**Hand-over after the site visit: wall drilling from the air**

The customer repairs concrete façades and dams, and builds and maintains its own field equipment. It drills anchor holes from rope access today and wants people off the wall. It needs a fuel cell hexacopter that attaches itself to a wall, with a drill unit for the holes. It wants 10 sets a year.

**Work**
- Holes 10 mm across and 80 mm deep in concrete, with SDS-plus bits and 150 N of feed force.
- A 7.5 kg payload must get from the ground to a work point 10 m up, and must not drop if power fails.
- 15 minutes of flight per gas fill, plus 30 minutes at the wall.
- Walls are rough concrete or render. Pilots touch down up to 4° out of square.

**Limits**
- Aircraft ready to fly: 2.2 m wide, 2.0 m long, 0.8 m high, for the customer's trailer.
- Aircraft and drill unit together: 25 kg.
- Landings at up to 1.5 m/s.
- Dry weather, with masonry dust everywhere.

**Must fit**
- 48 V on-board supply, 3 kW continuous.
- The customer's exchange hydrogen cylinders: 2.8 l, 300 bar, 110 mm across, 367 mm long, neck M18 x 1.5.

**Safety**
- The pilot's radio stop must kill the rotors without letting the aircraft fall off the wall.
- A hydrogen leak must shut off the gas at the cylinder.

The customer's own technicians will service it with hand tools. Dust-clogged parts have to come out without dismantling the machine.

**Design reasoning**

**1. The drill unit doesn't fly with the aircraft**

I split the 25 kg into 17.5 kg of aircraft and 7.5 kg of drill unit. Hovering with both takes 41 N a rotor. On 584 mm propellers that is 326 W of ideal power each, or 3.6 kW in all at 55 % overall efficiency. The supply gives 3 kW, so carrying the unit up loses. The aircraft flies up alone, attaches, stops its rotors and then hoists the unit. Hovering for 30 minutes at the wall would also use more gas than the cylinder holds.

**2. Large rotors that still fit the trailer**

Six motors stand on a 1,240 mm circle, 620 mm apart, so 584 mm (23 inch) propellers pass with 36 mm between tips. 18 inch propellers would make a smaller aircraft but need 1.28 times the power. Each drive gives 65 N at its peak and is rated at 1.4 N m. The arms are 25 x 23 mm carbon tubes. Full thrust bends one with 65 N x 265 mm at its root's mouth, which is 40 MPa.

**3. Two pads pull, one head pushes**

On the wall the weight hangs far out: 172 N x 0.96 m + 74 N x 0.91 m = 232 N m. Two pads alone could resist about 598 N x 0.069 m = 41 N m each, so they would peel. I add a contact 0.41 m below them. The head then pushes with 566 N and each pad pulls with half of that. I design for 600 N and 300 N.

- A large pad has a 138 mm bore. At 40 kPa it holds 598 N, twice its load. The pump reaches 80 kPa.
- The head's push goes up a strut at 34°: 600 / cos 34° = 724 N. The drop tubes carry 405 N of tension between them.
- The head stands 19 mm behind the pads' plane. The aircraft tips 2.6° onto it as the rotors slow.
- Each pad sits on a 24 mm aluminium ball with 5° of tilt, and a foam ring squares it.
- In front of the rotors, 131 mm stays free to the wall, or 117 mm with the lips pressed down to their rings.

**4. A lip that follows rough concrete**

A plain rubber lip bridges pits and leaks. This lip is a 1.2 mm silicone skin filled with glass powder. It is soft at first touch. The cup's vacuum then draws air from the powder through a felt ring, and the powder jams in the wall's shape. A saver valve on each of the aircraft's pads keeps one leak from robbing the others. Filter mats tuck into the cups and pull out by hand.

**5. A flat box for the centre**

Two 1.5 mm aluminium plates stand 34 mm apart on six arm roots, printed walls and eight pillars that keep them from buckling. A landing enters through the legs, the payload plate and the lower plate, so these two are 7075-T6. The others are 6061-T6. Cells and cylinder hang under the payload plate.

**6. Hoisting without a brake**

The hook carries 74 N. A full drum has a radius of about 21 mm, so the motor needs 1.5 N m and gives 2. Its worm locks itself, and the drum holds the load without power. The drum holds 12 m of 1.5 mm line and winds about 0.1 m/s. Its far end runs on a steel pin, so the gearbox shaft isn't a cantilever.

**7. Getting a hanging unit to the wall**

The line must swing about 0.7 m forward. Two 80 mm ducted fans, estimated at 25 N each and pitched 22° up, push 46 N toward the wall. The unit needs its weight less the fans' lift, times the line's slope: about 24 N with 2 m of line out, and 52 N with 1 m. Two suction pads then hold 243 N each.

**8. Feed and hammer**

A bought 12 V SDS-plus hammer (2 N m, 850 rpm) rides on a milled carriage, on two 10 mm rods, with 120 mm of travel.

- The Tr8 x 2 screw needs about 150 N x 2 mm / (2π x 0.33) = 0.14 N m. The gear motor gives 0.2 N m and feeds 4.3 mm/s.
- A 625 ball bearing sits in each end block. The rear one takes the drilling thrust, the front one the pull.
- The spindle lies 43 mm below the rods. That loads each bush with 150 x 43 / 55 / 2 = 59 N. The four bushes' friction, about 4 x 59 x 0.2 = 47 N, raises the screw's torque to 0.19 N m, so the gear motor has almost nothing in reserve, and the friction is a guess. A slower gearing with more torque must go in before release, its current limited to a 300 N push.
- At a 300 N peak the feed alone pulls the lower pad with 174 N of its 243 N.

**9. Two switches in series**

The radio stop opens a solid-state switch that feeds only the rotors. The 12 V converter taps in ahead of it, so the vacuum pump keeps running. The hand switch under the rear rim makes everything behind it dead. A hydrogen sensor stands under the canopy's crown, where gas collects, and drops a normally closed valve on the cylinder. Twelve 8 mm roof holes vent the rest.

**10. Leads and hoses**

The speed controllers' supply and signal leads run inside the arms and come out through a grommet before each motor. The large pads' hoses run under the front tubes. Drill unit wiring lies open, where it can be reached.

**Making 10 sets a year**

- Joints, brackets and mounts: sintered PA12. It needs no tooling and allows sockets at any angle; closed hollows need holes to let the powder out.
- Plates, drill saddles and thrust block: laser-cut aluminium, with threads and faces machined after.
- Arm roots, collars, ferrules and ball studs: turned.
- Carriage and end blocks: milled, because bores must line up.
- Canopy: 1.5 mm ASA, vacuum-formed and routed. Its centre strip is bent ABS sheet.
- Lips: silicone, pressed in a two-part mould.
- Drill unit frame: sawn 20 x 20 slotted profile.
- Bought: carbon tubes, motors, propellers, fuel cells, pumps, valves, fans, hammer, screw, rods and bearings.

**Assembly**

1. Payload plate with hip clamps, fairlead, cones and saddles; then cylinder, tray and fuel cells.
2. Hip rails, legs and leg rails.
3. Centre frame, built aside with winch and electronics, onto the cones.
4. Arms, collars and arm bolts; then the leads.
5. Front frame with head, strut and pump, slid between the plates.
6. Motor mounts, pads, canopy, propellers.
7. Drill unit: frame, feed and hammer, deck with fans, stand, pads.

For service, the power board lifts out through a hatch in the upper plate, the legs unbolt, and four screws free the cylinder's tray.

**Check against the brief**

| Target | Verdict |
|---|---|
| 2.2 x 2.0 x 0.8 m | Met: 1.93 x 1.81 x 0.72 m |
| 25 kg together | Missed: estimated 21.3 + 7.3 = 28.6 kg. The two cells alone weigh 4.5 kg, so I see no cheap cure. Question to the customer: may the set weigh 28.6 kg? |
| 48 V, 3 kW | Met: two 1.5 kW cells. That it covers hover is to be tested: 21.3 kg takes about 2.8 kW at the assumed 55 %. Packs cover climbs |
| 15 min of flight | To be tested: 58 g H₂ x 33 Wh/g x 0.45 = 0.86 kWh, about 18 min |
| 30 min at the wall | To be tested: about 50 W from 146 Wh of packs. The drill unit's own pack must keep 10 Wh for its two pumps after the approach |
| 7.5 kg, 10 m up | Just met: 2 N m against 1.5. With 2 m of line out at a 10 m hole, reaching the ground takes about 11.7 m of the 12 m |
| No drop if power fails | Missed: the worm locks, but the pads then hold only as long as their check valves keep the vacuum. The arrester's line that must hold the aircraft after that is still to be worked out |
| 10 x 80 mm holes, 150 N | Reach met: the bit passes the free lip by 103 mm. 150 N not shown: it takes 0.19 of the feed motor's 0.2 N m, hence the stronger gearing. Drilling to be tested |
| 4° at touch | Met at the two large pads: 5° each way. The head has no joint and settles 2.6° out of square on its lip: to be tested |
| Rough walls, dust | To be tested. Clogged filter mats pull out by hand. The felts are sealed in, so a pad with a clogged felt is swapped whole: its hose and any sensor's plug pull off, and one screw holds it on the aircraft, or four on the drill unit. A spare pad of each of the three kinds comes with the set |
| Exchange cylinder, hand tools | Met: the seat is drawn for 110 x 367 mm and the regulator for M18 x 1.5. With its gas hoses and valve lead unplugged and four screws out of the tray, the cylinder comes out downward, regulator and all. Each filled cylinder needs its own regulator, and the model has one. Question to the customer: how many more? |
| 1.5 m/s landing | To be tested: estimated 290 MPa in the plates, 413 MPa at peaks, against a yield of about 500 MPa for 7075-T6. The legs' nylon joints are still to be worked out |
| Radio stop, gas shut-off | To be tested: the circuit provides for both, but the sensor sees only gas that rises under the canopy. So the hybrid controller also shuts the valve when the cylinder loses pressure faster than the cells' current explains; the smallest leak caught is to be tested |

**Weak spots**

- At the estimated mass the head pushes with about 650 N, 8 % over its design load. Each pad pulls with 325 N, still under 598 N. The grip needs a friction coefficient of 281 / 1,214 = 0.23, which dusty walls must prove. So the flight controller keeps the winch locked until both large pads read 60 kPa, where each holds 897 N and 0.16 is enough; rough walls must prove the pump. The front frame must be worked out again for 650 N.
- Holding on depends on the pump. There is no mechanical latch. So a line from a retracting load arrester at the wall's top must hold the aircraft; the eye, the jerk, the way past the rotors and a lock that a 1.5 m/s descent doesn't trip are to be worked out.
- With 1 m of line out the fans can't bring the unit to the wall. I plan on 2 m, so the hole lies over 2 m below the aircraft.
- Both fans at full power empty the unit's 73 Wh pack in under 2 minutes, so they run only for the approach.

To the buyer: the arrester's line, the feed's stronger gearing, a front frame worked out for 650 N and leg joints worked out for the landing aren't in the model that follows yet. All four hold up its release, and so does your answer on the weight.

design.py (build123d, millimetres) builds the pieces and their assembly, and ends with product, the parts list, where each made piece names the folder of its shop programs. Its other words: bodies: what moves as one, the first standing still; joins: how the copies of a body hold; joints: a tree, each at 0 in the pose drawn; stops: copies that meet at the end of a range; couples: gears, screws, belts and cables; cables: drawn only; order: each copy with the way it comes from, and how far; show: about six seconds of the product at work; yearly: how many are made in a year; spec: the ratings, loads, sizes and flows of such a product; drives: what moves each axis; tools: tool points with their payload; balances: it walks, flies, swims or balances. Part 1 of 5:

FILE: design.py
"""Wall-attaching fuel cell hexacopter, and the wall-attaching drill unit that stands beside it.

The aircraft flies up alone, sucks itself to the wall and stops its rotors. Then it lowers its hook, and hoists the drill unit by its sling.
"""
import functools
import math
from collections import defaultdict, namedtuple

from build123d import *


# ---- Tubes, sockets and screws
ARM_D, LEG_D, HIP_D, RAIL_D, BOOM_D, AXLE_D = 25, 22, 20, 16, 22, 20
TUBE_WALL = 1
SOCKET_PLAY = 0.3
SLEEVE_WALL = 5
CROSS_BOLT = {25: 35, 22: 30, 20: 30, 16: 25}  # length of the M3 bolt across a socket, by tube
CLEAR = {2: 2.4, 3: 3.4, 4: 4.5, 5: 5.5}
PITCH = {2: 0.4, 3: 0.5, 4: 0.7, 5: 0.8}
PILOT = 2.3  # for 2.9 tapping screws in nylon
CLINCH_D = 4.2  # hole of an M3 self-clinching nut
WASHER_T = 0.8  # M4
FOAM_PAD, FOAM_GAP = (40, 16, 5), 3.5

# ---- Centre frame
ARM_Z, ARM_COUNT, MOTOR_R = 544, 6, 620
PLATE_T, PLATE_R, PLATE_TIP = 1.5, 240, 22
ROOT_SQ, ROOT_R0, ROOT_R1, ROOT_R2 = 34, 205, 242, 355
ROOT_BARREL_D, ROOT_BARREL_R, ROOT_CONE_R, ROOT_NOSE_D = 33.6, 294, 322, 31
ROOT_WAY_D, ARM_BORE, ROOT_WINDOW_R, ROOT_WINDOW_D = 24.5, ARM_D + 0.15, 222, 18
ROOT_SCREWS = [(r, s * 12.5) for r in (212, 232) for s in (1, -1)]
ROOT_BOLT_R, ARM_R0 = 276, 266
LOCK_THREAD, LOCK_PITCH, LOCK_RUN = 33, 1.5, 12
COLLAR_D, COLLAR_R0, COLLAR_R1 = 38, 341, 363
FERRULE_D, FERRULE_FLANGE, FERRULE_RIM, FERRULE_L = 29, 30.6, 4, 34
ARM_END_R, FRONT_ARM_END_R, LEAD_HOLE_R, LEAD_HOLE_D = 955, 632, 512, 14
LOWER_Z = ARM_Z - ROOT_SQ / 2 - PLATE_T
UPPER_Z = ARM_Z + ROOT_SQ / 2
TOP_Z = UPPER_Z + PLATE_T
FACETS = (30, 150, 210, 330)  # the four flanks between the arms
WALL_R, WALL_HALF, WALL_BOLT, CANOPY_SCREW, CANOPY_SCREW_Z = 210, 94, 68, 88, 534
BUMPER_R, BUMPER_D, BUMPER_BOLT = 927, 60, 15
PILLAR_D, PILLAR_OUT, PILLAR_IN = 6, (144, 21.5), (70, 88)  # they tie the plates together against buckling

# ---- Lift drives
MOUNT_GAP, MOUNT_FLANGE, PEDESTAL_H, PEDESTAL_D, BELLY_H = 0.3, 7.3, 21, 72, 20
MOUNT_IN, MOUNT_OUT, MOUNT_HALF = -53, 68, 38
PIN_X, PIN_D, PIN_L = -30, 5, 32
FRONT_PIN_STEP, FRONT_PINS, FRONT_PIN_L = 16, 3, 36  # on the wall, the pads twist the front arms
EAR_D, EAR_ALONG, EAR_ACROSS = 13, 17, 25.5  # bolted ears at the pad tube's mouth
MOTOR_FLOOR, LIMITER_D, LIMITER_FLANGE, LIMITER_T = 5, 6, 10, 1
KNEE_X, KNEE_TURN, KNEE_BACK, KNEE_FRONT = 54, 30, 25, 27
MOTOR_D, MOTOR_H, MOTOR_BASE, MOTOR_CAP, MOTOR_PCD = 72, 28, 7, 7, 32
PROP_R, PROP_HUB_D, PROP_HUB_H, PROP_PCD, PROP_CAP_T = 292, 34, 5, 20, 2
PROP_ANGLES = (0, 68, 115, 164, 98, 90)
BLADE = [(12, 20, 0, 4.8, 2.5), (40, 26, 12, 4.6, 2), (68, 47, 21, 4.2, -1), (96, 52, 18, 3.8, -1), (124, 49, 15, 3.4, 0), (152, 45, 12, 3.1, 1),
         (180, 40, 10, 2.8, 2), (208, 34, 9, 2.5, 2.5), (236, 28, 8, 2.2, 3), (264, 21, 7, 1.9, 3.5), (PROP_R, 10, 6, 1.5, 4)]  # radius, chord, pitch angle, thickness, height
ESC_L, ESC_W, ESC_H, ESC_SCREW = 66, 34, 15, 38

# ---- Canopy
CANOPY_Z, CANOPY_TOP, CANOPY_T = 514, 724, 1.5
FLANK = (60, 261, 520, 495)  # bearing from straight ahead, reach at the rim, radius, height of its centre
CHEEK = (20, 271, 372, 438)
ROOF_ACROSS, ROOF_ALONG, ROOF_SWEEP, ROOF_EDGE, CREASE_R = 1700, 500, 28, 14, 22
CHANNEL_HALF, CHANNEL_BEVEL, PANEL_T, PANEL_Z, GLUE_LINE = 68, 42, 1, 548, 0.12
PANEL_CREST, PANEL_FLAT = 717, 2
PANEL_ARCS = [(500, 16), (50, 31), (370, 23)]  # radius and angle, from the crest down
WINDOW_W, WINDOW_H, WINDOW_AT, WINDOW_LEAN = 114, 63, (-226, 590), 26
NOTCH_HALF, SIDE_NOTCH_HALF, NOTCH_Z, NOTCH_R = 26, 33, 570, 14
MOUTH_HALF, MOUTH = 61, [(-264, 494), (-210, 626)]  # behind the window: its foot and its head (y, z)
SLOT_Y, SLOT_Z, SLOT_L, SLOT_W = 135, 557, 58, 17
VENT_D, VENT_X, VENT_Y = 8, (100, 114, 128), (24, 40)  # stray hydrogen leaves through the roof

# ---- Front frame
PAD_X = (MOTOR_R + KNEE_X) / 2
PAD_TUBE_SLOPE = 5
BAR_Y, PAD_Z, BALL_Y = -862, 537, -897
PAD_TUBE_Y = -(MOTOR_R + KNEE_X) * math.cos(math.radians(KNEE_TURN)) + 9
PAD_TUBE_RUN = (PAD_TUBE_Y - BAR_Y) / math.cos(math.radians(PAD_TUBE_SLOPE))
BAR_Z = ARM_Z - PAD_TUBE_RUN * math.sin(math.radians(PAD_TUBE_SLOPE))
BAR_STOP, CORNER_BACK, CORNER_IN, CORNER_BOLT, CORNER_BAR_BOLT = 14, 88, 56, 62, 40
TEE_HALF, TEE_BOLT_X, TEE_SOCKET, TEE_BOLT_Z = 82, 62, 60, 46
DROP_X, DROP_L, DROP_TILT = 52, 392, 3.2
SOCKET_UP, SOCKET_DOWN, SOCKET_BOLT = 56, 28, 44
BARREL_D, BARREL_W, BARREL_NOSE, NECK_D = 72, 56, 44, 24
BELL_D, BELL_BACK, BELL_FRONT, BELL_FLOOR, BELL_BOLT = 82, 44, 77, 58, 33
CELL_D, CELL_H = 22, 18  # load cell
STRUT_RISE, STRUT_S0, STRUT_S1, STRUT_SOCKET, STRUT_BOLT = 34, 42, 712, 92, 72
STRUT_TOP_S, STRUT_TOP_BOLT, STRUT_SCREWS = 648, 668, [(17, -203), (-17, -203)]
PUMP_S, PUMP_SLEEVE, PUMP_BOLT, PUMP_DROP = 276, 46, 28, 62
PUMP_PORT_X = -8
PUMP_SCREWS = [(x, y) for x in (-26, 30) for y in (-22, 22)]
BALL_D, BALL_NECK, BALL_REACH, BALL_TILT, BALL_PLAY = 24, 14, 39, 5, 0.25
BALL_PIN_D, BALL_PIN_L, BALL_PIN_R = 3, 12, 15
O_RING, O_RING_SEAT = (5, 1.5), (8.8, 1.15)
CAP_D, CAP_T, CAP_BOSS_D, CAP_PCD = 104, 14, 60, 72
CUSHION_T, CUSHION_GAP = 14, 10

# ---- Suction pads: lip outside, bore and height; ring outside, height, screw circle, count, size and grip; plate, grid and port
Pad = namedtuple("Pad", "od bore h ring ring_h pcd screws size grip plate grid port")
LARGE = Pad(163, 138, 21, 177, 7, 170.6, 8, 2, 5, 3, 6.5, 58)
SMALL = Pad(112, 88, 25, 136, 4.6, 123, 12, 3, 4.6, 4, 10, 24)
HEAD = Pad(48, 24, 21, 62, 7, 55.6, 6, 2, 5, 4, 7, 19)
SKIN, LIP_FLANGE, LIP_REBATE, FILTER_T, PORT_THREAD = 1.2, 2.5, 2, 10, 3
INNER_FLANGE, FELT_T, GRID_STEP, GRID_GRIP, GRID_SCREW_IN = 2.5, 1, 2.1, 4.4, 7.5
HEAD_TURN, HEAD_HOSE_R, HEAD_CHANNEL, HEAD_O_RING, HEAD_O_RING_SEAT = 240, 26, (3, 1.2, 7.5), (5, 1), (7.6, 0.8)

# ---- Landing gear and power plant
HIP_X, HIP_Y, HIP_Z, LEG_SPLAY, LEG_RAKE = 242, 131, 459, 20, 30
FOOT_R = LEG_D / 2 + SLEEVE_WALL
LEG_L = (HIP_Z - FOOT_R) / math.cos(math.radians(LEG_SPLAY)) / math.cos(math.radians(LEG_RAKE))
LEG_S0, ELBOW_L, ELBOW_BOLT, ELBOW_RAIL, ELBOW_RAIL_BOLT, HIP_STOP = 16, 66, 48, 48, 34, 16
TEE_S, TEE_UP, TEE_DOWN, TEE_BRANCH, RAIL_STOP = 402, 56, 38, 72, 22
TEE_BOLTS, BRANCH_BOLTS = (-42, 25), (42, 61)
FOOT_L, FOOT_BOLTS = 66, (52, 24)
AERIALS, AERIAL_S, AERIAL_L = [(14, -16), (-20, -7)], 55, 57  # tied to the rear right leg
RAIL_HALF = HIP_Y + TEE_S * math.sin(math.radians(LEG_RAKE)) - RAIL_STOP
PAYLOAD_Z, PAYLOAD_T = 478, 2.5
CROSS_Y, CROSS_Z, CROSS_HALF, CLAMP_BOLT_X, CLAMP_HALF, CLAMP_SCREW_Y, CLAMP_NUT_Z = 27, 467, 228, 214, 40, 12, 456
CONE_X, CONE_Y = 160, 92
CELL_X, CELL_TOP, CELL_W, CELL_L, CELL_TALL = 124, 441, 76, 384, 190
COWL_D, COWL_H, COWL_Y, COWL_Z = 140, 26, 105, -107
CELL_SCREWS = [(x, y) for x in (22, 54) for y in (-155, 155)]
CELL_INLET_Z, CELL_SOCKET_X, CELL_LINK_Y, REGULATOR_PORTS, GAS_VALVE_Z = -20, 21, 46, (9, 18), 34
TANK_D, TANK_WALL, TANK_Z, TANK_Y0, TANK_Y1 = 110, 4.5, 402, -187, 180
SADDLE_Y, SADDLE_X, SADDLE_W, SADDLE_TOP_X = 80, 66, 18, 30
TRAY_Z0, TRAY_Z1, TRAY_HALF, TRAY_NOSE = 328, 366, 48, -219

# ---- Avionics
POWER_BOARD, SUCTION_BOARD, BOARD_T, BOARD_INSET, STANDOFF_H = (124, 100), (84, 60), 1.6, 4, 8
SUCTION_Y, PACK, PACK_X, PACK_Y, PACK_SOCKET_Z, HOOP_X = -88, (44, 135, 42), 42, 125, 26, 31
TEE_Y, TEE_LUG = -154, 11
VALVE_AT, VALVE_SCREW, VALVE_PORT = (72, TEE_Y), 17, 11
SAVER_X, SAVER_L, FORK_AT, HEAD_SAVER_AT = 38, 28, (PUMP_PORT_X, 58, 12), (-19, 6, 195)
SENSOR_Y, SENSOR_SCREW_X = -184, 32
CAMERA_AT, RANGE_AT = (0, 28), [(-34, 13), (34, 13)]  # the range sensors look out under the propellers
RANGE_SPLAY, RANGE_STAND, RANGE_SEAT = 12, 4, (15, 9)  # wedge seats (half sizes) spread the beams, so that the two ranges tell the yaw to the wall
HATCH, BRIDGE, BRIDGE_SCREW = (65, 53), (77, 26), (71, 20)  # half sizes; the power board lifts out through the hatch
FUSE_Y, FUSE_STUD = 82, 15
BOX_Y, BOX_SCREW = 124, 42
ROTOR_SOCKETS_X, ROTOR_SOCKETS_Y, INLETS_X, INLET_Y = 47, (29, 0, -29), (9, 26), 42  # on the power board
ANTENNA_X, RADIO_X, SNIFFER_X, CONVERTER_FUSE_AT = 170, -178, 104, (-54, 153)
APRON_Y, APRON_T, APRON_Z0, SWITCH_Z, SWITCH_D, SWITCH_BOLT = 220, 3, 465, 493, 44, 21
CHARGE_X, CHARGE_BOLT = 44, 13
GROMMET_HOLE, GROMMET_BORE, GROMMET_OD, GROMMET_F = 10, 7, 14, 2
SOCKETS = {"supply": (0, -23), "pump 1": (-14, -23), "pump 2": (14, -23), "valve 1": (-27, -23), "valve 2": (27, -23),
           "pressure 1": (-25, 24), "load cell": (-9.5, 24), "link": (8, 24), "pressure 2": (25, 24)}  # on the suction board

# ---- Winch
LINE_AT, LINE_D, LINE_L = (-100, -50), 1.5, 12000
DRUM_CORE, DRUM_FLANGE, DRUM_W, DRUM_RIM, DRUM_HUB_D, DRUM_HUB, LINE_R = 24, 48, 30, 3, 26, 9, 17
WINCH_H, WINCH_WALL, WINCH_SHAFT, WINCH_OUT, WINCH_SLIDE, WINCH_POST = 31, 4, 8, 15, 11, 12
WINCH_FLOOR, WINCH_FOOT_T = 12, 4  # the bracket's floor, and what is left of it under the bolts' heads
WINCH_SCREWS = [(x, y) for x in (-15, 15) for y in (-13, 35)]
FAIRLEAD_Y, FAIRLEAD_BOLT, FAIRLEAD_H, HOOK_Z = -78, 10, 10, 472
WINCH_DRIVER_AT = (-70, -122)

# ---- Drill unit, in its own frame: x across, y back from the uprights' face, z up
UNIT_AT, UNIT_TURN, UNIT_LEAN = (768, -746), -13.5, 3.5
PROFILE, SLOT, SLOT_LIP, SLOT_DEEP, CORE_D = 20, 6.2, 1.8, 6.5, 4.2
UNIT_HALF, UNIT_H, SMALL_PAD_Z, PAD_PLATE_SCREW = 90, 388, (75, 313), (33, 65)
CROSS_LEVELS = [z + s * PAD_PLATE_SCREW[1] for z in SMALL_PAD_Z for s in (-1, 1)]
SPINE_Z, SPINE_END = CROSS_LEVELS[2], 370
GUSSET, GUSSET_T, GUSSET_HOLE, EYE_X, TOE_W, TOE_DEPTH = 28, 3, 18, 63, 48, 15
BASE_T, BASE_HALF, BASE_SCREWS_Y = 3, 29, (60, 135, 210)
FEED_Z, ROD_X, ROD_D, FEED_Y0, FEED_Y1, BLOCK_T, BLOCK_Z0, ROD_SEAT = 218, 19, 10, 41, 231, 14, 204, 5
BLOCK_Z1 = SPINE_Z - PROFILE / 2 - BASE_T
BLOCK_SCREW_X, LIMIT_AT, LIMIT_SINK, GEAR_SCREW = 21, (14, 229), 0.3, 8.5
LIMIT_D, LIMIT_PITCH = 5, 0.5  # the fine thread M5 x 0.5 of an inductive sensor's barrel
JOURNAL_D, BEARING_D, BEARING_W, BEARING_RELIEF, END_FLOAT = 5, 16, 5, 12, 0.1  # ball bearings 625
SPACER_L, MOTOR_PLATE_T, COUPLING_D, COUPLING_L, COUPLING_GRIP = 25, 2, 14, 22, 8
CARRIAGE_Y, CARRIAGE_L, CARRIAGE_Z0, CARRIAGE_Z1 = 42, 70, 203, 231.5
CARRIAGE_SCREWS = [(x, y) for x in (-13, 13) for y in (8, 40)]
CARRIAGE_POCKETS, CARRIAGE_POCKET_D = (32, 54), 18
SCREW_D, SCREW_LEAD, NUT_PCD, NUT_SINK = 8, 2, 16, 8
DRILL_Z, DRILL_D, DRILL_PLATE_T, DRILL_PLATE = 175, 50, 3, (60, 5, 165)
STRAP_Y, STRAP_X, STRAP_T, BIT_D, BIT_TIP, CHUCK_Y = (37, 101.5), 48, 12, 10, -132, -24
SADDLE_EAR, SADDLE_R, LINER_T, LINER_SQUEEZE = (2, 11), 32, 3, 0.6
SADDLE_BORE = DRILL_D + 2 * (LINER_T - LINER_SQUEEZE)
GEAR_CASE_Y, THRUST_T, THRUST_SCREW, RELAY_AT, RELAY_LUG = (43.1, 75), 20, (34, 5.5), (45, 128), 21
DECK_Z, DECK_T, DECK_SCREWS = SPINE_Z + PROFILE / 2, 2, [(24, 10), (-24, 10), (0, 60), (0, 182), (0, 346)]
BOOM_Y, BOOM_Z, FAN_X, FAN_MOUTH, PYLON_X, PYLON_SCREW_Y = 132, 330, 314, 37, 34, 15
FAN_PITCH = 22  # the fans push a little upward
DUCT_D, DUCT_BORE, DUCT_LIP, DUCT_L, EAR_Y, EAR_Z = 86, 81, 98, 60, 51, (4.5, 12.5)
LATTICE_X, LATTICE_HALF, BOOM_STOP, BOOM_BOLT = 92, 17, 50, 99
TRAY_AT, UNIT_VALVE_Y, UNIT_BOARD_AT, UNIT_PACK_Y, FEED_DRIVER_Y = (82, 122), 19, (-76, 104), 264, 92
SKID_Y, SKID_HALF, POST_X, UNIT_PUMP_X, SHELF_H = 377, 176, 55, 88, 15
SKID_WALL = 4.7
SLING_EYE = (SPINE_END, SPINE_Z + 20)
SLING_KNOT = (64, 166, 332)
SKID_Z = (RAIL_D / 2 + SKID_WALL) / math.cos(math.radians(UNIT_LEAN)) + (SKID_Y - PROFILE) * math.tan(math.radians(UNIT_LEAN))
FEED_LOOP, PUMP_LOOP = [(92, 150, 226), (110, 250, 130)], [(150, 350, 130), (110, 310, 230)]  # runs of cable that carry a plug
POST_S0, POST_S1, POST_LEAN, POST_BOLT, SKID_BOLT_X = 11, 222, 9, 18, 108

# ======== Features that many pieces share
CUT, HERE = Mode.SUBTRACT, Location()
BASE = (Align.CENTER, Align.CENTER, Align.MIN)
SIDES = (1, -1)
FLIP = Rot(180, 0, 0)


def sin(angle):
    return math.sin(math.radians(angle))


def cos(angle):
    return math.cos(math.radians(angle))


def at(origin, z=(0, 0, 1), x=None):
    """A place whose z axis points along z."""
    return Plane(origin, x or ((1, 0, 0) if abs(z[0]) < 0.99 else (0, 1, 0)), z).location


def along_x(x=0, y=0, z=0, way=1):
    return at((x, y, z), (way, 0, 0))


def along_y(x=0, y=0, z=0, way=1):
    return at((x, y, z), (0, way, 0))


def circle_of(pcd, count, start=0):
    return [(pcd / 2 * cos(start + 360 * k / count), pcd / 2 * sin(start + 360 * k / count)) for k in range(count)]


def outline(points):
    """A flat face through corners (x, y) or (x, y, corner radius)."""
    face = Face(Wire.make_polygon([(p[0], p[1], 0) for p in points]))
    for x, y, radius in (p for p in points if len(p) == 3):
        face = face.fillet_2d(radius, [face.vertices().sort_by_distance((x, y, 0))[0]])
    return face


def rounded(points, radius):
    return [(x, y, radius) for x, y in points]


def rectangle(x0, x1, y0, y1, radius=0):
    corners = [(x0, y0), (x1, y0), (x1, y1), (x0, y1)]
    return rounded(corners, radius) if radius else corners


def mirrored(half):
    """The corners of an outline that is symmetric about x = 0, from those of its right half."""
    return [*half, *[(-p[0], *p[1:]) for p in reversed(half) if p[0]]]


def prism(points, z0, z1, place=HERE, mode=Mode.ADD):
    plane = Plane(place)
    extrude(place * Pos(0, 0, z0) * outline(points), z1 - z0, dir=plane.z_dir, mode=mode)


def block(x0, x1, y0, y1, z0, z1, place=HERE, mode=Mode.ADD, r=0):
    prism(rectangle(x0, x1, y0, y1, r), z0, z1, place, mode)


def turned(points, place=HERE, mode=Mode.ADD):
    """Revolves corners (radius, z) about the place's z axis."""
    revolve(place * Rot(90, 0, 0) * outline(points), Axis(place.position, Plane(place).z_dir), mode=mode)


def rod(d, z0, z1, place=HERE, mode=Mode.ADD):
    with Locations(place * Pos(0, 0, z0)):
        Cylinder(d / 2, z1 - z0, align=BASE, mode=mode)


def holes(d, spots, z0, z1, place=HERE):
    with Locations(*[place * Pos(x, y, z0) for x, y in spots]):
        Cylinder(d / 2, z1 - z0, align=BASE, mode=CUT)


def hexagon(flats):
    return circle_of(flats / cos(30), 6)


def sleeve(tube, z0, z1, place=HERE, wall=SLEEVE_WALL):
    """The outside of a socket, with rounded ends."""
    r = tube / 2 + wall
    turned([(0, z0), (r, z0, 2), (r, z1, 2), (0, z1)], place)


def socket(tube, z0, z1, place=HERE, through=False):
    """A tube's seat from its floor at z0 to its mouth at z1, with a lead-in."""
    r = (tube + SOCKET_PLAY) / 2
    start = [(0, z0 - 1), (r + 0.8, z0 - 1), (r + 0.8, z0), (r, z0 + 0.8)] if through else [(0, z0), (r, z0)]
    turned([*start, (r, z1 - 0.8), (r + 0.8, z1), (r + 0.8, z1 + 1), (0, z1 + 1)], place, CUT)


def bolt_seat(tube):
    return (CROSS_BOLT[tube] - 4.5) / 2


def cross_hole(tube, place, deep=8, either=False):
    """Hole, head recess and nut pocket of an M3 bolt across a socket; the head lies toward the place's z, or on either side."""
    seat = bolt_seat(tube)
    rod(CLEAR[3], -seat, seat, place, CUT)
    if either:
        prism(hexagon(5.8), seat, seat + deep, place, CUT)
    else:
        rod(6.6, seat, seat + deep, place, CUT)
    prism(hexagon(5.8), -seat - deep, -seat, place, CUT)


def tube_holes(stations, angle=0, d=CLEAR[3], one_wall=False):
    return [(s, angle, d, one_wall) for s in stations]


def drilled_tube(d, length, drilled=(), wall=TUBE_WALL):
    """A tube along z; each hole is (station, angle from x, size, one wall only)."""
    with BuildPart() as tube:
        with BuildSketch():
            Circle(d / 2)
            Circle(d / 2 - wall, mode=CUT)
        extrude(amount=length)
        for s, angle, size, one_wall in drilled:
            rod(size, 0 if one_wall else -d, d, Rot(0, 0, angle) * along_x(z=s), CUT)
    return tube.part


def flat_plate(corners, thickness, drilled=(), windows=()):
    """A plate on z = 0, with round holes (size, spots) and windows."""
    with BuildPart() as plate:
        with BuildSketch():
            add(outline(corners))
            for window in windows:
                add(outline(window), mode=CUT)
            for size, spots in drilled:
                with Locations(*spots):
                    Circle(size / 2, mode=CUT)
        extrude(amount=thickness, dir=(0, 0, 1))
    return plate.part


def spun(points, angle):
    return [(p[0] * cos(angle) - p[1] * sin(angle), p[0] * sin(angle) + p[1] * cos(angle), *p[2:]) for p in points]


def four(x, y):
    return [(a * x, b * y) for a in SIDES for b in SIDES]


def board_holes(size):
    return four(size[0] / 2 - BOARD_INSET, size[1] / 2 - BOARD_INSET)


# ======== Standard fasteners
def make_cap_screw(d, length):
    head, key = {2: (3.8, 1.5), 3: (5.5, 2.5), 4: (7, 3), 5: (8.5, 4)}[d]
    with BuildPart() as screw:
        turned([(0, -length), (0.39 * d, -length), (d / 2, 0.12 * d - length), (d / 2, 0), (head / 2, 0), (head / 2, 0.9 * d), (0.45 * head, d), (0, d)])
        prism(hexagon(key), 0.45 * d, d, mode=CUT)
    return screw.part


def make_button_screw(d, length):
    with BuildPart() as screw:
        turned([(0, -length), (0.39 * d, -length), (d / 2, 0.12 * d - length), (d / 2, 0), (0.95 * d, 0), (0.95 * d, 0.1 * d), (0.75 * d, 0.35 * d), (0.42 * d, 0.55 * d), (0, 0.55 * d)])
        prism(hexagon(0.62 * d), 0.2 * d, d, mode=CUT)
    return screw.part


def make_tapping_screw(length):
    with BuildPart() as screw:
        turned([(0, -length), (0.3, -length), (1.45, 2.3 - length), (1.45, 0), (2.75, 0), (2.75, 1.4), (1.8, 2.4), (0, 2.4)])
        for turn in (0, 90):
            block(-1.4, 1.4, -0.35, 0.35, 1, 3, Rot(0, 0, turn), CUT)
    return screw.part


def make_lock_nut(d):
    flats, body, height = {3: (5.5, 2.4, 4), 4: (7, 3.2, 5)}[d]
    with BuildPart() as nut:
        prism(hexagon(flats), 0, body)
        rod(0.94 * flats, body, height)
        rod(d, 0, height, mode=CUT)
    return nut.part


def make_flange_nut():
    with BuildPart() as nut:
        rod(8, 0, 1)
        prism(hexagon(5.5), 1, 3.3)
        rod(5.2, 3.3, 4.6)
        rod(3, 0, 4.6, mode=CUT)
    return nut.part


def make_washer():
    with BuildPart() as washer:
        turned(rectangle(2.15, 4.5, 0, WASHER_T))
    return washer.part


def make_insert(d, length):
    with BuildPart() as insert:
        turned(rectangle(d / 2, d / 2 + 0.5, -length, 0))
    return insert.part


def make_clinch_nut(d):
    with BuildPart() as nut:
        turned([(d / 2, -0.9), (CLINCH_D / 2, -0.9), (CLINCH_D / 2, 0), (3.15, 0), (3.15, 1.5), (d / 2, 1.5)])
    return nut.part


def make_dowel_pin(d, length):
    with BuildPart() as pin:
        turned([(0, 0), (0.4 * d, 0), (d / 2, 0.1 * d), (d / 2, length - 0.1 * d), (0.4 * d, length), (0, length)])
    return pin.part


def make_o_ring(bore, cord):
    with BuildPart() as ring:
        Torus((bore + cord) / 2, cord / 2)
    return ring.part


def make_standoff():
    with BuildPart() as standoff:
        prism(hexagon(5.5), 0, STANDOFF_H)
        rod(3, 0, STANDOFF_H, mode=CUT)
    return standoff.part


def make_slot_nut():
    """Lies under the lips of a 6 mm slot, where its sprung ball keeps it; z = 0 is the profile's face, and the slot runs along x."""
    with BuildPart() as nut:
        prism(mirrored([(2.9, -1), (2.9, -SLOT_LIP), (5, -SLOT_LIP), (5, -3.3), (3.2, -5.2)]), -5, 5, along_x())
        with Locations((3.5, 0, 1.32 - SLOT_DEEP)):
            Sphere(1.3)
        rod(4, -6, 0, mode=CUT)
    return nut.part


# ======== Centre frame
ARMS = [360 * k / ARM_COUNT for k in range(ARM_COUNT)]
FRONT_ARMS = {240: 1, 300: -1}  # which way the pad tube turns off each
PLATE_OUTLINE = [p for a in ARMS for p in spun([(PLATE_R, -PLATE_TIP, 6), (PLATE_R, PLATE_TIP, 6)], a)]
PLATE_WINDOW = rounded([(92, -22), (160, -58), (160, 58), (92, 22)], 9)
ROOT_HOLES = [p for a in ARMS for p in spun(ROOT_SCREWS, a)]
WALL_HOLES = [p for a in FACETS for p in spun([(WALL_R, s * WALL_BOLT) for s in SIDES], a)]
WING_HOLES = [(s * WALL_BOLT, -WALL_R) for s in SIDES]
REAR_HOLES = [(s * WALL_BOLT, WALL_R) for s in SIDES]
PILLARS = four(*PILLAR_OUT) + four(*PILLAR_IN)
WINCH_FEET = [(-PILLAR_OUT[0], s * PILLAR_OUT[1]) for s in SIDES] + [(-PILLAR_IN[0], -PILLAR_IN[1])]
PLATE_HOLES = ROOT_HOLES + WALL_HOLES + WING_HOLES + REAR_HOLES + PILLARS
SUCTION_HOLES = [(x, y + SUCTION_Y) for x, y in board_holes(SUCTION_BOARD)]
HOOP_HOLES = [(s * PACK_X + t * HOOP_X, PACK_Y) for s in SIDES for t in SIDES]
VALVE_HOLES = [(s * VALVE_AT[0] + t * VALVE_SCREW, VALVE_AT[1]) for s in SIDES for t in SIDES]
SENSOR_HOLES = [(s * SENSOR_SCREW_X, SENSOR_Y + 9) for s in SIDES]
TEE_HOLE = (0, TEE_Y - TEE_LUG)
CLINCH_HOLES = [*HOOP_HOLES, *VALVE_HOLES, *SENSOR_HOLES, TEE_HOLE, *four(*BRIDGE_SCREW)]


def make_lower_plate():
    drilled = [(CLEAR[3], PLATE_HOLES + board_holes(POWER_BOARD) + four(BOX_SCREW, BOX_Y)), (CLEAR[4], STRUT_SCREWS), (CLEAR[5], four(CONE_X, CONE_Y)), (GROMMET_HOLE, [(0, TEE_Y)])]
    windows = [spun(PLATE_WINDOW, a) for a in FACETS] + [rectangle(-64, 64, 166, 196, 9)] + [rectangle(x, x + 44, -190, -158, 9) for x in (-76, 32)]
    windows += [spun(rectangle(90, 190, -15, 15, 9), a) for a in ARMS[::3]] + [rectangle(-36, 36, s * 76 - 18, s * 76 + 18, 9) for s in SIDES]
    windows += [spun(rectangle(128, 190, -10, 10, 9), a) for a in ARMS[1:3]]
    return flat_plate(PLATE_OUTLINE, PLATE_T, drilled, windows + [rectangle(-48, 48, -38, 38, 9)])


def make_upper_plate():
    drilled = [(CLEAR[3], PLATE_HOLES + SUCTION_HOLES), (CLINCH_D, CLINCH_HOLES), (CLEAR[4], STRUT_SCREWS)]
    window = rounded([(108, -26), (190, -70), (190, 70), (108, 26)], 9)
    windows = [spun(window, a) for a in FACETS] + [rectangle(-34, 34, -160, -128, 9), rectangle(-HATCH[0], HATCH[0], -HATCH[1], HATCH[1], 4)]
    windows += [rectangle(s * PACK_X - 14, s * PACK_X + 14, PACK_Y + t * 36 - 20, PACK_Y + t * 36 + 20, 9) for s in SIDES for t in SIDES] + [rectangle(-28, 28, SUCTION_Y - 18, SUCTION_Y + 18, 9)]
    x, y = LINE_AT
    return flat_plate(PLATE_OUTLINE, PLATE_T, drilled, windows + [rectangle(x - 16, x + 9, y - DRUM_W / 2 - 4, y + DRUM_W / 2 + 2, 6)])


def make_controller_bridge():
    """Spans the hatch and carries the flight controller."""
    return flat_plate(rectangle(-BRIDGE[0], BRIDGE[0], -BRIDGE[1], BRIDGE[1], 5), PLATE_T, [(CLEAR[3], four(*BRIDGE_SCREW))], [rectangle(-34, 34, -12, 12, 6)])


def make_arm_root():
    """Along z, measured from the aircraft's centre; y is up."""
    half, barrel, bore = ROOT_SQ / 2, ROOT_BARREL_D / 2, ARM_BORE / 2
    with BuildPart() as root:
        block(-half, half, -half, half, ROOT_R0, ROOT_R1)
        thread = ROOT_R2 - LOCK_RUN
        turned([(0, ROOT_R1), (barrel, ROOT_R1), (barrel, ROOT_BARREL_R), (ROOT_NOSE_D / 2, ROOT_CONE_R), (ROOT_NOSE_D / 2, thread - 3),
                (LOCK_THREAD / 2, thread), (LOCK_THREAD / 2, ROOT_R2 - 1), (LOCK_THREAD / 2 - 1, ROOT_R2), (0, ROOT_R2)])
        turned([(0, ROOT_R0), (ROOT_WAY_D / 2, ROOT_R0), (ROOT_WAY_D / 2, ARM_R0 - 1), (bore, ARM_R0 - 1), (bore, ROOT_R2 - 0.5), (bore + 0.5, ROOT_R2), (0, ROOT_R2)], mode=CUT)
        rod(ROOT_WINDOW_D, -half, half, along_x(z=ROOT_WINDOW_R), CUT)
        for r, x in ROOT_SCREWS:
            for s in SIDES:
                rod(3, half - 8, half, along_y(x, 0, r, s), CUT)
        rod(CLEAR[3], -half, half, along_y(z=ROOT_BOLT_R), CUT)
    return root.part


def make_arm_ferrule():
    bore = ARM_BORE / 2
    with BuildPart() as ferrule:
        turned([(bore, 0), (FERRULE_FLANGE / 2, 0), (FERRULE_FLANGE / 2, FERRULE_RIM), (FERRULE_D / 2, FERRULE_RIM), (FERRULE_D / 2, FERRULE_L - 0.8),
                (FERRULE_D / 2 - 0.8, FERRULE_L), (bore, FERRULE_L)])
    return ferrule.part


def make_lock_collar():
    r, length, floor, lip = COLLAR_D / 2, COLLAR_R1 - COLLAR_R0, ROOT_R2 + FERRULE_RIM - COLLAR_R0, FERRULE_D / 2 + 0.1
    with BuildPart() as collar:
        turned([(LOCK_THREAD / 2, 0), (r - 0.8, 0), (r, 0.8), (r, length - 1.5), (r - 1.5, length), (lip, length), (lip, floor), (LOCK_THREAD / 2, floor)])
    return collar.part


def pin_stations(front):
    return [PIN_X + k * FRONT_PIN_STEP for k in range(FRONT_PINS if front else 1)]


def arm_holes(front=False):
    """From the root's end; y is up."""
    return (tube_holes([ROOT_BOLT_R - ARM_R0], 90) + tube_holes([LEAD_HOLE_R - ARM_R0], 180, LEAD_HOLE_D, True)
            + tube_holes([MOTOR_R + x - ARM_R0 for x in pin_stations(front)], 90, PIN_D) + tube_holes([] if front else [BUMPER_R + BUMPER_BOLT - ARM_R0], 90))


def make_arm_grommet():
    """As it sits in the wall of an arm that lies along z."""
    r, hole, way = ARM_D / 2, LEAD_HOLE_D / 2, along_x(way=-1)
    with BuildPart() as wall:
        turned(rectangle(r - TUBE_WALL, r, -2 * hole, 2 * hole))
        rod(2 * hole, 0, ARM_D, way, CUT)
    with BuildPart() as grommet:
        turned([(5, 4), (hole + 0.6, 4), (hole + 0.6, 9), (hole + 2, 9.4), (hole + 2, r + 2), (5, r + 2)], way)
        turned(rectangle(r - TUBE_WALL - 1, r + 1.2, -2 * hole, 2 * hole), mode=Mode.INTERSECT)
        add(wall.part, mode=CUT)
    return grommet.part


def reach(facet, z, inset=0):
    """How far a facet of the canopy stands from the centre at height z."""
    _, rim, radius, centre = facet
    return rim - math.sqrt(radius ** 2 - (CANOPY_Z - centre) ** 2) + math.sqrt((radius - inset) ** 2 - (z - centre) ** 2)


def canopy_screw(side):
    """On the canopy's inner face, square to the flank that faces +x."""
    lean = (CANOPY_SCREW_Z - FLANK[3]) / FLANK[2]
    return at((reach(FLANK, CANOPY_SCREW_Z, CANOPY_T), side * CANOPY_SCREW, CANOPY_SCREW_Z), (math.sqrt(1 - lean ** 2), 0, lean), (0, 1, 0))


def make_side_wall():
    """Stands between the plates on the flank that faces +x, and carries the canopy."""
    z0, z1 = LOWER_Z + PLATE_T, UPPER_Z
    with BuildPart() as wall:
        block(WALL_R - 1.2, WALL_R + 1.2, -WALL_HALF, WALL_HALF, z0, z1)
        for s in SIDES:
            prism(rectangle(s * 32 - 22, s * 32 + 22, z0 + 7, z1 - 7, 9), WALL_R - 5, WALL_R + 5, along_x(), CUT)
            rod(9, z0, z1, Pos(WALL_R, s * WALL_BOLT))
            rod(10, -8, 0, canopy_screw(s))
            tip = canopy_screw(s).position.X - 4
            prism([(WALL_R, z0), (tip, CANOPY_SCREW_Z - 4), (tip, CANOPY_SCREW_Z + 4), (WALL_R, z1 - 6)], -3, 3, along_y(y=s * CANOPY_SCREW, way=-1))
            rod(4, -8, 1, canopy_screw(s), CUT)
        holes(CLEAR[3], [(WALL_R, s * WALL_BOLT) for s in SIDES], z0, z1)
    return wall.part


APRON = along_y(0, APRON_Y + APRON_T, SWITCH_Z)  # on the apron's outer face, with z to the rear
SWITCH_BOLTS = four(SWITCH_BOLT, SWITCH_BOLT)
CHARGE_BOLTS = [(0, s * CHARGE_BOLT) for s in SIDES]


def make_rear_wall():
    """Stands between the plates' rear edges; its apron hangs below the canopy's rim, where a hand reaches the main switch and the charge socket."""
    z0, z1, edge = LOWER_Z + PLATE_T, UPPER_Z, SWITCH_BOLT + 8
    with BuildPart() as wall:
        block(-WALL_HALF, WALL_HALF, WALL_R - 1.2, WALL_R + 1.2, z0, z1)
        for x, y in REAR_HOLES:
            rod(9, z0, z1, Pos(x, y))
        for x in (-edge, edge - 3, CHARGE_X + 9):
            block(x, x + 3, WALL_R, APRON_Y + APRON_T, z0, z1)
        prism([(-edge, APRON_Z0, 5), (CHARGE_X + 12, APRON_Z0, 5), (CHARGE_X + 12, z1), (-edge, z1)], -APRON_Y - APRON_T, -APRON_Y, along_y(way=-1))
        prism(rectangle(7 - edge, edge - 7, z0 + 7, z1 - 7, 9), -APRON_Y - APRON_T, 5 - WALL_R, along_y(way=-1), CUT)
        holes(CLEAR[3], REAR_HOLES, z0, z1)
        rod(SWITCH_D + 1, -APRON_T, 0, APRON, CUT)
        holes(CLEAR[3], SWITCH_BOLTS, -APRON_T, 0, APRON)
        block(-4.6, 4.6, -8.4, 8.4, -APRON_T, 0, APRON * Pos(CHARGE_X, 0), CUT, 1)
        holes(CLEAR[3], CHARGE_BOLTS, -APRON_T, 0, APRON * Pos(CHARGE_X, 0))
    return wall.part


def make_bumper():
    r, length = BUMPER_D / 2, ARM_END_R - BUMPER_R
    with BuildPart() as bumper:
        turned([(0, 0), (16.5, 0, 1.5), (17.5, 17, 16), (r, 27, 2), (r, 35, 3), (12, 38, 40), (0, 38)])
        socket(ARM_D, -length, 0, FLIP)
        cross_hole(ARM_D, along_y(z=BUMPER_BOLT))
        turned([(0, length), (10.5, length), (10.5, length + 2), (r - 5, length + 2, 1), (r - 5, 33, 1), (10, 35.5), (0, 35.5)], mode=CUT)
    return bumper.part


# ======== Lift drives
def knee(hand):
    """Where the pad tube crosses a front mount's split, with z along the tube and y up."""
    turn = hand * KNEE_TURN
    way = Vector(cos(turn) * cos(PAD_TUBE_SLOPE), sin(turn) * cos(PAD_TUBE_SLOPE), -sin(PAD_TUBE_SLOPE))
    return Plane((KNEE_X - 9 * cos(turn), -9 * sin(turn), 0), (-sin(turn), cos(turn), 0), way).location


def mount_pins(hand):
    """The middles of the steel pins that pass through the tubes and into both halves, each with its hole in the halves and its length."""
    pins = [(Pos(x, 0), PIN_D + 0.3, FRONT_PIN_L if hand else PIN_L) for x in pin_stations(hand)]
    return pins + ([(knee(hand) * along_y(), PIN_D + 0.7, PIN_L)] if hand else [])


def mount_ears(hand):
    """Where two bolts pass through both halves of a front mount, and keep the pad tube from prising them apart."""
    places = [(knee(hand) * Pos(s * EAR_ACROSS, 0, EAR_ALONG)).position for s in SIDES if hand]
    return [(p.X, p.Y) for p in places]


def mount_screws(hand):
    return [(-18, 27), (-18, -27), *([(28, 14 * hand), (51, -24 * hand)] if hand else [(18, 27), (18, -27)])]


def mount_flange(hand):
    tail = [(-30, MOUNT_HALF, 8), (MOUNT_IN, 19, 4), (MOUNT_IN, -19, 4), (-30, -MOUNT_HALF, 8)]
    if hand:
        return [(x, y * hand, r) for x, y, r in [*tail, (46, -MOUNT_HALF, 8), (74, -13, 3), (55, 21, 3), (30, MOUNT_HALF, 8)]]
    return [*tail, (36, -MOUNT_HALF, 8), (MOUNT_OUT - 6, -19, 4), (MOUNT_OUT - 6, 19, 4), (36, MOUNT_HALF, 8)]


MOUNT_POCKETS = [rounded([(24, 15), (58, 15), (58, 18), (35, 34), (24, 34)], 1), rounded([(-24, 15), (-49, 15), (-49, 18), (-29, 34), (-24, 34)], 1)]


def mount_half(hand, side):
    """The upper (side 1) or lower half of a motor mount; x runs out along the arm. hand: 0, or the way that a pad tube turns off."""
    z0, z1 = sorted((side * MOUNT_GAP, side * MOUNT_FLANGE))
    hump = ARM_D / 2 + 3.5
    with BuildPart() as half:
        prism(mount_flange(hand), z0, z1)
        chamfer(half.edges().group_by(Axis.Z)[-1 if side > 0 else 0], 1.5)
        for x, y in mount_ears(hand):
            rod(EAR_D, z0, z1, Pos(x, y))
        sleeve(ARM_D, MOUNT_IN - 1, -20, along_x(), 3.5)
        out, start, end, r = (knee(hand), -KNEE_BACK - 4, KNEE_FRONT, hump + 2) if hand else (along_x(), 20, MOUNT_OUT, hump)
        turned([(0, start), (hump, start), (r, start + 12), (r, end - 14, 20), (hump + 3, end - 3), (hump + 3, end, 1), (0, end)], out)
        if side > 0:
            r = PEDESTAL_D / 2
            turned([(0, 1), (r, 1), (r, PEDESTAL_H - 5), (r - 1, PEDESTAL_H - 4), (r - 1, PEDESTAL_H), (0, PEDESTAL_H)])
        else:
            block(-44, 44, -21, 21, -BELLY_H, -1, r=7)
        split(bisect_by=Plane.XY.offset(side * MOUNT_GAP), keep=Keep.TOP if side > 0 else Keep.BOTTOM)
        rod(ARM_D + 0.1, MOUNT_IN - 2, FRONT_ARM_END_R - MOTOR_R + 0.5 if hand else MOUNT_OUT + 1, along_x(), CUT)
        if hand:
            rod(ARM_D + 0.1, -KNEE_BACK - 1.6, KNEE_FRONT + 9, knee(hand), CUT)
            block(-ARM_D / 2 - 0.1, ARM_D / 2 + 0.1, -3.2, 3.2, -KNEE_BACK - 1.6, KNEE_FRONT + 9, knee(hand), CUT)
        for pin, d, length in mount_pins(hand):
            rod(d, -length / 2 - 0.4, length / 2 + 0.4, pin, CUT)
        if hand:
            holes(CLEAR[4], mount_ears(hand), z0, z1)
        else:
            for pocket in MOUNT_POCKETS + ([] if side > 0 else [rectangle(-12, 12, 15, 35, 3)]):
                for s in SIDES:
                    prism([(x, s * y, r) for x, y, r in pocket], *sorted((0, side * (MOUNT_FLANGE - 2.5))), mode=CUT)
        if side > 0:
            holes(LIMITER_D + SOCKET_PLAY, circle_of(MOTOR_PCD, 4, 45), 0, PEDESTAL_H)
            holes(LIMITER_FLANGE + 0.6, circle_of(MOTOR_PCD, 4, 45), 0, PEDESTAL_H - MOTOR_FLOOR)
            holes(4, mount_screws(hand), 0, 5.8)
            for s in SIDES:
                block(-10, 10, s * 25 - 6, s * 25 + 6, 3, PEDESTAL_H, mode=CUT, r=4)
        else:
            holes(CLEAR[3], mount_screws(hand), -MOUNT_FLANGE, 0)
            holes(6.4, mount_screws(hand), -BELLY_H, -MOUNT_FLANGE)
            holes(PILOT, [(s * ESC_SCREW, s * 14) for s in SIDES], -BELLY_H, -BELLY_H + 8.5)
            if not hand:
                block(-24, 24, -17, 17, -BELLY_H, -15, mode=CUT, r=4)
    return half.part


def make_mount_top(hand=0):
    return mount_half(hand, 1)


def make_mount_base(hand=0):
    return mount_half(hand, -1)


def make_limiter():
    """The motor's screw clamps this sleeve to the stator, so that the nylon between them bears no preload."""
    with BuildPart() as limiter:
        turned([(2.1, -LIMITER_T), (LIMITER_FLANGE / 2, -LIMITER_T), (LIMITER_FLANGE / 2, 0), (LIMITER_D / 2, 0), (LIMITER_D / 2, MOTOR_FLOOR), (2.1, MOTOR_FLOOR)])
    return limiter.part


def make_motor_stator():
    with BuildPart() as stator:
        turned([(0, 0), (34.5, 0), (35.5, 1), (35.5, MOTOR_BASE - 0.6), (31, MOTOR_BASE - 0.6), (31, MOTOR_H - MOTOR_CAP - 1), (4.03, MOTOR_H - MOTOR_CAP - 1), (4.03, 2), (0, 2)])
        holes(4, circle_of(MOTOR_PCD, 4, 45), 0, 7)
    return stator.part


def make_motor_ring():
    with BuildPart() as ring:
        turned(rectangle(31.5, MOTOR_D / 2, MOTOR_BASE, MOTOR_H - MOTOR_CAP))
    return ring.part


def make_motor_bell():
    r, z0 = MOTOR_D / 2, MOTOR_H - MOTOR_CAP
    with BuildPart() as bell:
        turned([(0, 2.5), (4, 2.5), (4, z0), (r, z0), (r, MOTOR_H - 3.5), (r - 3, MOTOR_H - 2), (17, MOTOR_H), (2, MOTOR_H), (2, MOTOR_H + 4), (0, MOTOR_H + 4)])
        for k in range(6):
            prism(rounded([(20, -5), (30, -10), (30, 10), (20, 5)], 2), z0, MOTOR_H, Rot(0, 0, 60 * k), CUT)
        holes(3, circle_of(PROP_PCD, 4, 45), MOTOR_H - 6.5, MOTOR_H)
    return bell.part


def aerofoil(chord, thick):
    return Face(Wire([Edge.make_three_point_arc((-s * chord / 2, 0), (0, s * thick / 2), (s * chord / 2, 0)) for s in SIDES]))


def make_propeller(hand):
    """hand 1 turns anticlockwise, seen from above."""
    with BuildPart() as prop:
        rod(PROP_HUB_D, 0, PROP_HUB_H)
        for turn in (0, 180):
            sections = [Rot(0, 0, turn) * along_x(r, 0, z) * Rot(0, 0, hand * pitch) * aerofoil(chord, thick) for r, chord, pitch, thick, z in BLADE]
            loft(sections)
        holes(4.1, [(0, 0)], -1, PROP_HUB_H + 1)
        holes(3.2, circle_of(PROP_PCD, 4, 45), -1, PROP_HUB_H + 1)
        rod(PROP_HUB_D + 2, PROP_HUB_H, PROP_HUB_H + 3, mode=CUT)
        rod(PROP_HUB_D + 2, -3, 0, mode=CUT)
    return prop.part

def make_propeller_cap():
    with BuildPart() as cap:
        rod(PROP_HUB_D - 4, 0, PROP_CAP_T)
        holes(CLEAR[3], circle_of(PROP_PCD, 4, 45), 0, PROP_CAP_T)
    return cap.part


def make_rotor_controller():
    """Its leads plug into bullet sockets in both ends; the two of the supply differ in size, so they can't be swapped."""
    with BuildPart() as esc:
        block(-ESC_L / 2, ESC_L / 2, -ESC_W / 2, ESC_W / 2, 0, ESC_H, r=2)
        block(-ESC_SCREW - 5, ESC_SCREW + 5, -18.5, 18.5, 0, 2, r=3)
        for k in range(7):
            block(-6 + 4.5 * k, -4 + 4.5 * k, -ESC_W, ESC_W, ESC_H - 2, ESC_H, mode=CUT)
        holes(3.2, [(s * ESC_SCREW, -s * 14) for s in SIDES], 0, 2)
        for way, sockets in ((1, ((-6, 4), (0, 4), (6, 4))), (-1, ((9, 5), (3, 4), (-3, 2)))):
            for y, d in sockets:
                rod(d, ESC_L / 2 - 8, ESC_L / 2, along_x(0, y, 10, way), CUT)
    return esc.part


# ======== Canopy
def channel_line(inset):
    """The centre panel's section, inset from its face: for each arc from the crest forward, its start, middle and end (y, z)."""
    y, z, slope, arcs = 0, PANEL_CREST, 0, []
    for radius, angle in PANEL_ARCS:
        cy, cz = y + radius * sin(slope), z - radius * cos(slope)
        arcs.append([(cy - (radius - inset) * sin(a), cz + (radius - inset) * cos(a)) for a in (slope, slope + angle / 2, slope + angle)])
        slope += angle
        y, z = cy - radius * sin(slope) - PANEL_FLAT * cos(slope), cz + radius * cos(slope) - PANEL_FLAT * sin(slope)
    return arcs


def channel_edges(inset, tail):
    """That section from the front to the back, run out straight by tail at each end."""
    arcs, slope = channel_line(inset), sum(angle for _, angle in PANEL_ARCS)
    y, z = arcs[-1][2]
    end = (y - tail * cos(slope), z - tail * sin(slope))
    edges = [Edge.make_three_point_arc(arcs[0][2], arcs[0][0], (-arcs[0][2][0], arcs[0][2][1]))]
    for s in SIDES:
        for last, arc in zip(arcs, arcs[1:]):
            edges += [Edge.make_line((s * last[2][0], last[2][1]), (s * arc[0][0], arc[0][1])), Edge.make_three_point_arc(*[(s * p[0], p[1]) for p in arc])]
        edges.append(Edge.make_line((s * y, z), (s * end[0], end[1])))
    return edges, end


def channel_room(wall):
    """All that lies outside the channel's floor and between its bevelled sides; wall: how far under the outer face."""
    def section(x, inset):
        edges, (y, z) = channel_edges(inset, 120)
        return along_x(x) * Wire(edges + list(Wire.make_polygon([(y, z), (-400, z), (-400, 800), (400, 800), (400, z), (-y, z)], close=False).edges()))

    half, floor = CHANNEL_HALF + wall * (1 - sin(CHANNEL_BEVEL)) / cos(CHANNEL_BEVEL), PANEL_T + GLUE_LINE + wall
    rim, lift = half + 30 * sin(CHANNEL_BEVEL), floor - 30 * cos(CHANNEL_BEVEL)
    return Solid.make_loft([section(-rim, lift), section(-half, floor), section(half, floor), section(rim, lift)], ruled=True)


@functools.cache
def canopy_body(inset=0.0, z0=CANOPY_Z):
    """The canopy as a lump: eight curved facets under a domed roof, less the centre channel."""
    centre = CANOPY_TOP - ROOF_ACROSS
    with BuildPart() as body:
        with BuildSketch(Plane(Pos(0, 0, centre) * Rot(0, -ROOF_SWEEP / 2, 0) * Pos(0, 0, -centre) * Plane.YZ.location)):
            with Locations((0, CANOPY_TOP - ROOF_ALONG)):
                Circle(ROOF_ALONG - inset)
            with Locations((0, 600)):
                Rectangle(640, 400, mode=Mode.INTERSECT)
        revolve(axis=Axis((0, 0, centre), (0, 1, 0)), revolution_arc=ROOF_SWEEP)
        split(bisect_by=Plane.XY.offset(z0))
        for facet in (FLANK, CHEEK):
            for s in SIDES:
                with BuildSketch(Plane(Rot(0, 0, s * facet[0] - 90) * along_y(way=-1))) as side:
                    with BuildLine():
                        arcs = [ThreePointArc(*[(t * reach(facet, z, inset), z) for z in (z0 - 4, 620, CANOPY_TOP + 6)]) for t in SIDES]
                        Line(arcs[0] @ 0, arcs[1] @ 0)
                        Line(arcs[0] @ 1, arcs[1] @ 1)
                    make_face()
                extrude(side.sketch, 500, both=True, mode=Mode.INTERSECT)
        fillet([e for e in body.edges() if e.bounding_box().min.Z < z0 + 1 and e.bounding_box().max.Z > 600], CREASE_R - inset)
        fillet(body.faces().sort_by(Axis.Z)[-1].outer_wire().edges(), ROOF_EDGE - inset)
        add(channel_room(inset), mode=CUT)
    return body.part


def canopy_cuts():
    """What is routed out after forming: for each arm that it is cut along, outlines (across, z)."""
    low = CANOPY_Z - 20
    notch = lambda half: [(-half, low), (half, low), (half, NOTCH_Z, NOTCH_R), (-half, NOTCH_Z, NOTCH_R)]
    slots = [rectangle(s * SLOT_Y - SLOT_L / 2, s * SLOT_Y + SLOT_L / 2, SLOT_Z - SLOT_W / 2, SLOT_Z + SLOT_W / 2, 8) for s in SIDES]
    cuts = {a: [notch(NOTCH_HALF)] if a % 180 else [notch(SIDE_NOTCH_HALF), *slots] for a in ARMS}
    a, ((y0, z0), (y1, z1)) = ARMS[-1], MOUTH
    across = lambda s, y: y * cos(a) - s * MOUTH_HALF * sin(a)
    cuts[a].append([(across(-1, y0), z0), (across(1, y0), z0), (across(1, y1), z1, 6), (across(-1, y1), z1, 6)])
    return cuts


ROOF_VENTS = [(s * x, y) for s in SIDES for x in VENT_X for y in VENT_Y]


def make_canopy():
    with BuildPart() as canopy:
        add(canopy_body())
        add(canopy_body(CANOPY_T, CANOPY_Z - 2), mode=CUT)
        for side, cuts in canopy_cuts().items():
            for corners in cuts:
                prism(corners, 120, 320, Rot(0, 0, side) * along_x(), CUT)
        for facet in FACETS:
            for s in SIDES:
                rod(CLEAR[3], -2, 4, Rot(0, 0, facet) * canopy_screw(s), CUT)
        holes(VENT_D, ROOF_VENTS, CANOPY_TOP - 20, CANOPY_TOP)
    return canopy.part


PANEL_TAIL = (channel_line(0)[-1][2][1] - PANEL_Z) / sin(sum(angle for _, angle in PANEL_ARCS))
PANEL_HALF = CHANNEL_HALF - 0.5


def make_centre_panel():
    (outer, a), (inner, b) = channel_edges(0, PANEL_TAIL), channel_edges(PANEL_T, PANEL_TAIL)
    ends = [Edge.make_line((s * a[0], a[1]), (s * b[0], b[1])) for s in SIDES]
    with BuildPart() as panel:
        extrude(along_x(-PANEL_HALF) * Face(Wire(outer + inner + ends)), 2 * PANEL_HALF, dir=(1, 0, 0))
        block(-WINDOW_W / 2, WINDOW_W / 2, -WINDOW_H / 2, WINDOW_H / 2, -15, 15, at((0, *WINDOW_AT), (0, -cos(WINDOW_LEAN), sin(WINDOW_LEAN))), CUT, 5)
    return panel.part


# ======== Front frame
BAR = Pos(0, BAR_Y, BAR_Z)
DROP = BAR * Rot(DROP_TILT, 0, 0)  # the drop tubes hang along its -z
AXLE = Pos((DROP * Pos(0, 0, -DROP_L)).position)
STRUT = at((0, 0, 0), (0, cos(STRUT_RISE), sin(STRUT_RISE)))  # from the axle, with y down and back
PAD_TUBE = at((0, 0, 0), (0, cos(PAD_TUBE_SLOPE), sin(PAD_TUBE_SLOPE)))  # from the crossbar, rearward
BALL = along_y(0, BALL_Y - BAR_Y, PAD_Z - BAR_Z, -1)  # from the crossbar's end, with z toward the wall
PUMP_SEAT = Pos(0, PUMP_S * cos(STRUT_RISE), PUMP_S * sin(STRUT_RISE) - PUMP_DROP)
UP = Rot(90, 0, 0)  # turns a bolt on a tube that lies along y so that its head is on top
BAR_L = 2 * (PAD_X - BAR_STOP)
PAD_TUBE_S0 = -10


def corner_bolts(hand):
    return [PAD_TUBE * Pos(0, 0, CORNER_BOLT) * along_y(), Pos(-hand * CORNER_BAR_BOLT, 0, 0) * FLIP]


def ball_seat(place=HERE):
    """The ball's hollow, and the pocket in which its pin ends the pad's turn."""
    half = BALL_PIN_D / 2 + BALL_PIN_R * sin(BALL_TILT) + 0.1
    with Locations(place):
        Sphere(BALL_D / 2 + BALL_PLAY, mode=CUT)
    block(0, BALL_PIN_R + 0.6, -half, half, -half - 0.4, half + 0.4, place, CUT)


def make_corner(hand):
    """Joins pad tube and crossbar, and seats the pad's ball; hand 1 is at +x."""
    inward = along_x(way=-hand)
    with BuildPart() as corner:
        sleeve(ARM_D, -22, CORNER_BACK, PAD_TUBE)
        sleeve(ARM_D, 0, CORNER_IN, inward, SLEEVE_WALL - 0.3)
        prism([(0, 0), (-hand * 34, 0), (0, 44)], -3, 3)
        turned([(0, 0), (CAP_D / 2, 0), (CAP_D / 2, -4, 1.5), (36, -9), (22, -12, 8), (12, -20), (0, -20)], BALL)
        holes(4, circle_of(CAP_PCD, 4, 45), -5.8, 0, BALL)
        ball_seat(BALL)
        socket(ARM_D, PAD_TUBE_S0, CORNER_BACK, PAD_TUBE)
        socket(ARM_D, BAR_STOP, CORNER_IN, inward)
        for bolt in corner_bolts(hand):
            cross_hole(ARM_D, bolt)
    return corner.part


def make_ball_cap():
    """Its conical mouth ends the pad's tilt."""
    top, r = BALL_REACH - CUSHION_GAP, BALL_NECK / 2 + 0.1
    with BuildPart() as cap:
        turned([(0, 0), (CAP_D / 2, 0), (CAP_D / 2, CAP_T, 3), (CAP_BOSS_D / 2, CAP_T, 1), (CAP_BOSS_D / 2, top), (0, top)])
        turned([(0, 0), (r / cos(BALL_TILT), 0), (r / cos(BALL_TILT) + top * sin(BALL_TILT) / cos(BALL_TILT), top), (0, top)], mode=CUT)
        ball_seat()
        turned([(18, 0), (26, 0), (26, top - 4, 3), (18, top - 4, 3)], mode=CUT)
        turned([(41, 0), (CAP_D / 2 - 2.5, 0), (CAP_D / 2 - 2.5, CAP_T - 3, 2), (41, CAP_T - 3, 2)], mode=CUT)
        holes(CLEAR[3], circle_of(CAP_PCD, 4, 45), 0, CAP_T)
        holes(6.4, circle_of(CAP_PCD, 4, 45), 7, top)
    return cap.part


def make_ball_stud():
    with BuildPart() as stud:
        Sphere(BALL_D / 2)
        split(bisect_by=Plane.XY.offset(2 - BALL_D / 2))
        rod(BALL_NECK, 0, BALL_REACH)
        rod(5, BALL_REACH - 14, BALL_REACH, mode=CUT)
        rod(O_RING_SEAT[0], BALL_REACH - O_RING_SEAT[1], BALL_REACH, mode=CUT)
        rod(BALL_PIN_D + 0.05, BALL_PIN_R - BALL_PIN_L, BALL_D, along_x(), CUT)
    return stud.part


def make_pad_cushion():
    with BuildPart() as cushion:
        turned(rectangle(14, CAP_BOSS_D / 2, 0, CUSHION_T))
    return cushion.part


def tee_bolts():
    return [along_y(s * x, 0, z, -1) for x, z in ((TEE_BOLT_X, 0), (DROP_X, -TEE_BOLT_Z)) for s in SIDES]


def make_double_tee():
    with BuildPart() as tee:
        prism(rounded(circle_of(40, 8, 22.5), 6), -TEE_HALF, TEE_HALF, along_x())
        chamfer(tee.edges().group_by(Axis.X)[0] + tee.edges().group_by(Axis.X)[-1], 1.5)
        for s in SIDES:
            turned([(0, 0), (18, 0), (17, TEE_SOCKET, 2), (0, TEE_SOCKET)], Pos(s * DROP_X, 0) * FLIP)
        socket(ARM_D, -TEE_HALF, TEE_HALF, along_x(), through=True)
        for s in SIDES:
            socket(ARM_D, BAR_STOP + 1, TEE_SOCKET, Pos(s * DROP_X, 0) * FLIP)
        for bolt in tee_bolts():
            cross_hole(ARM_D, bolt)
    return tee.part
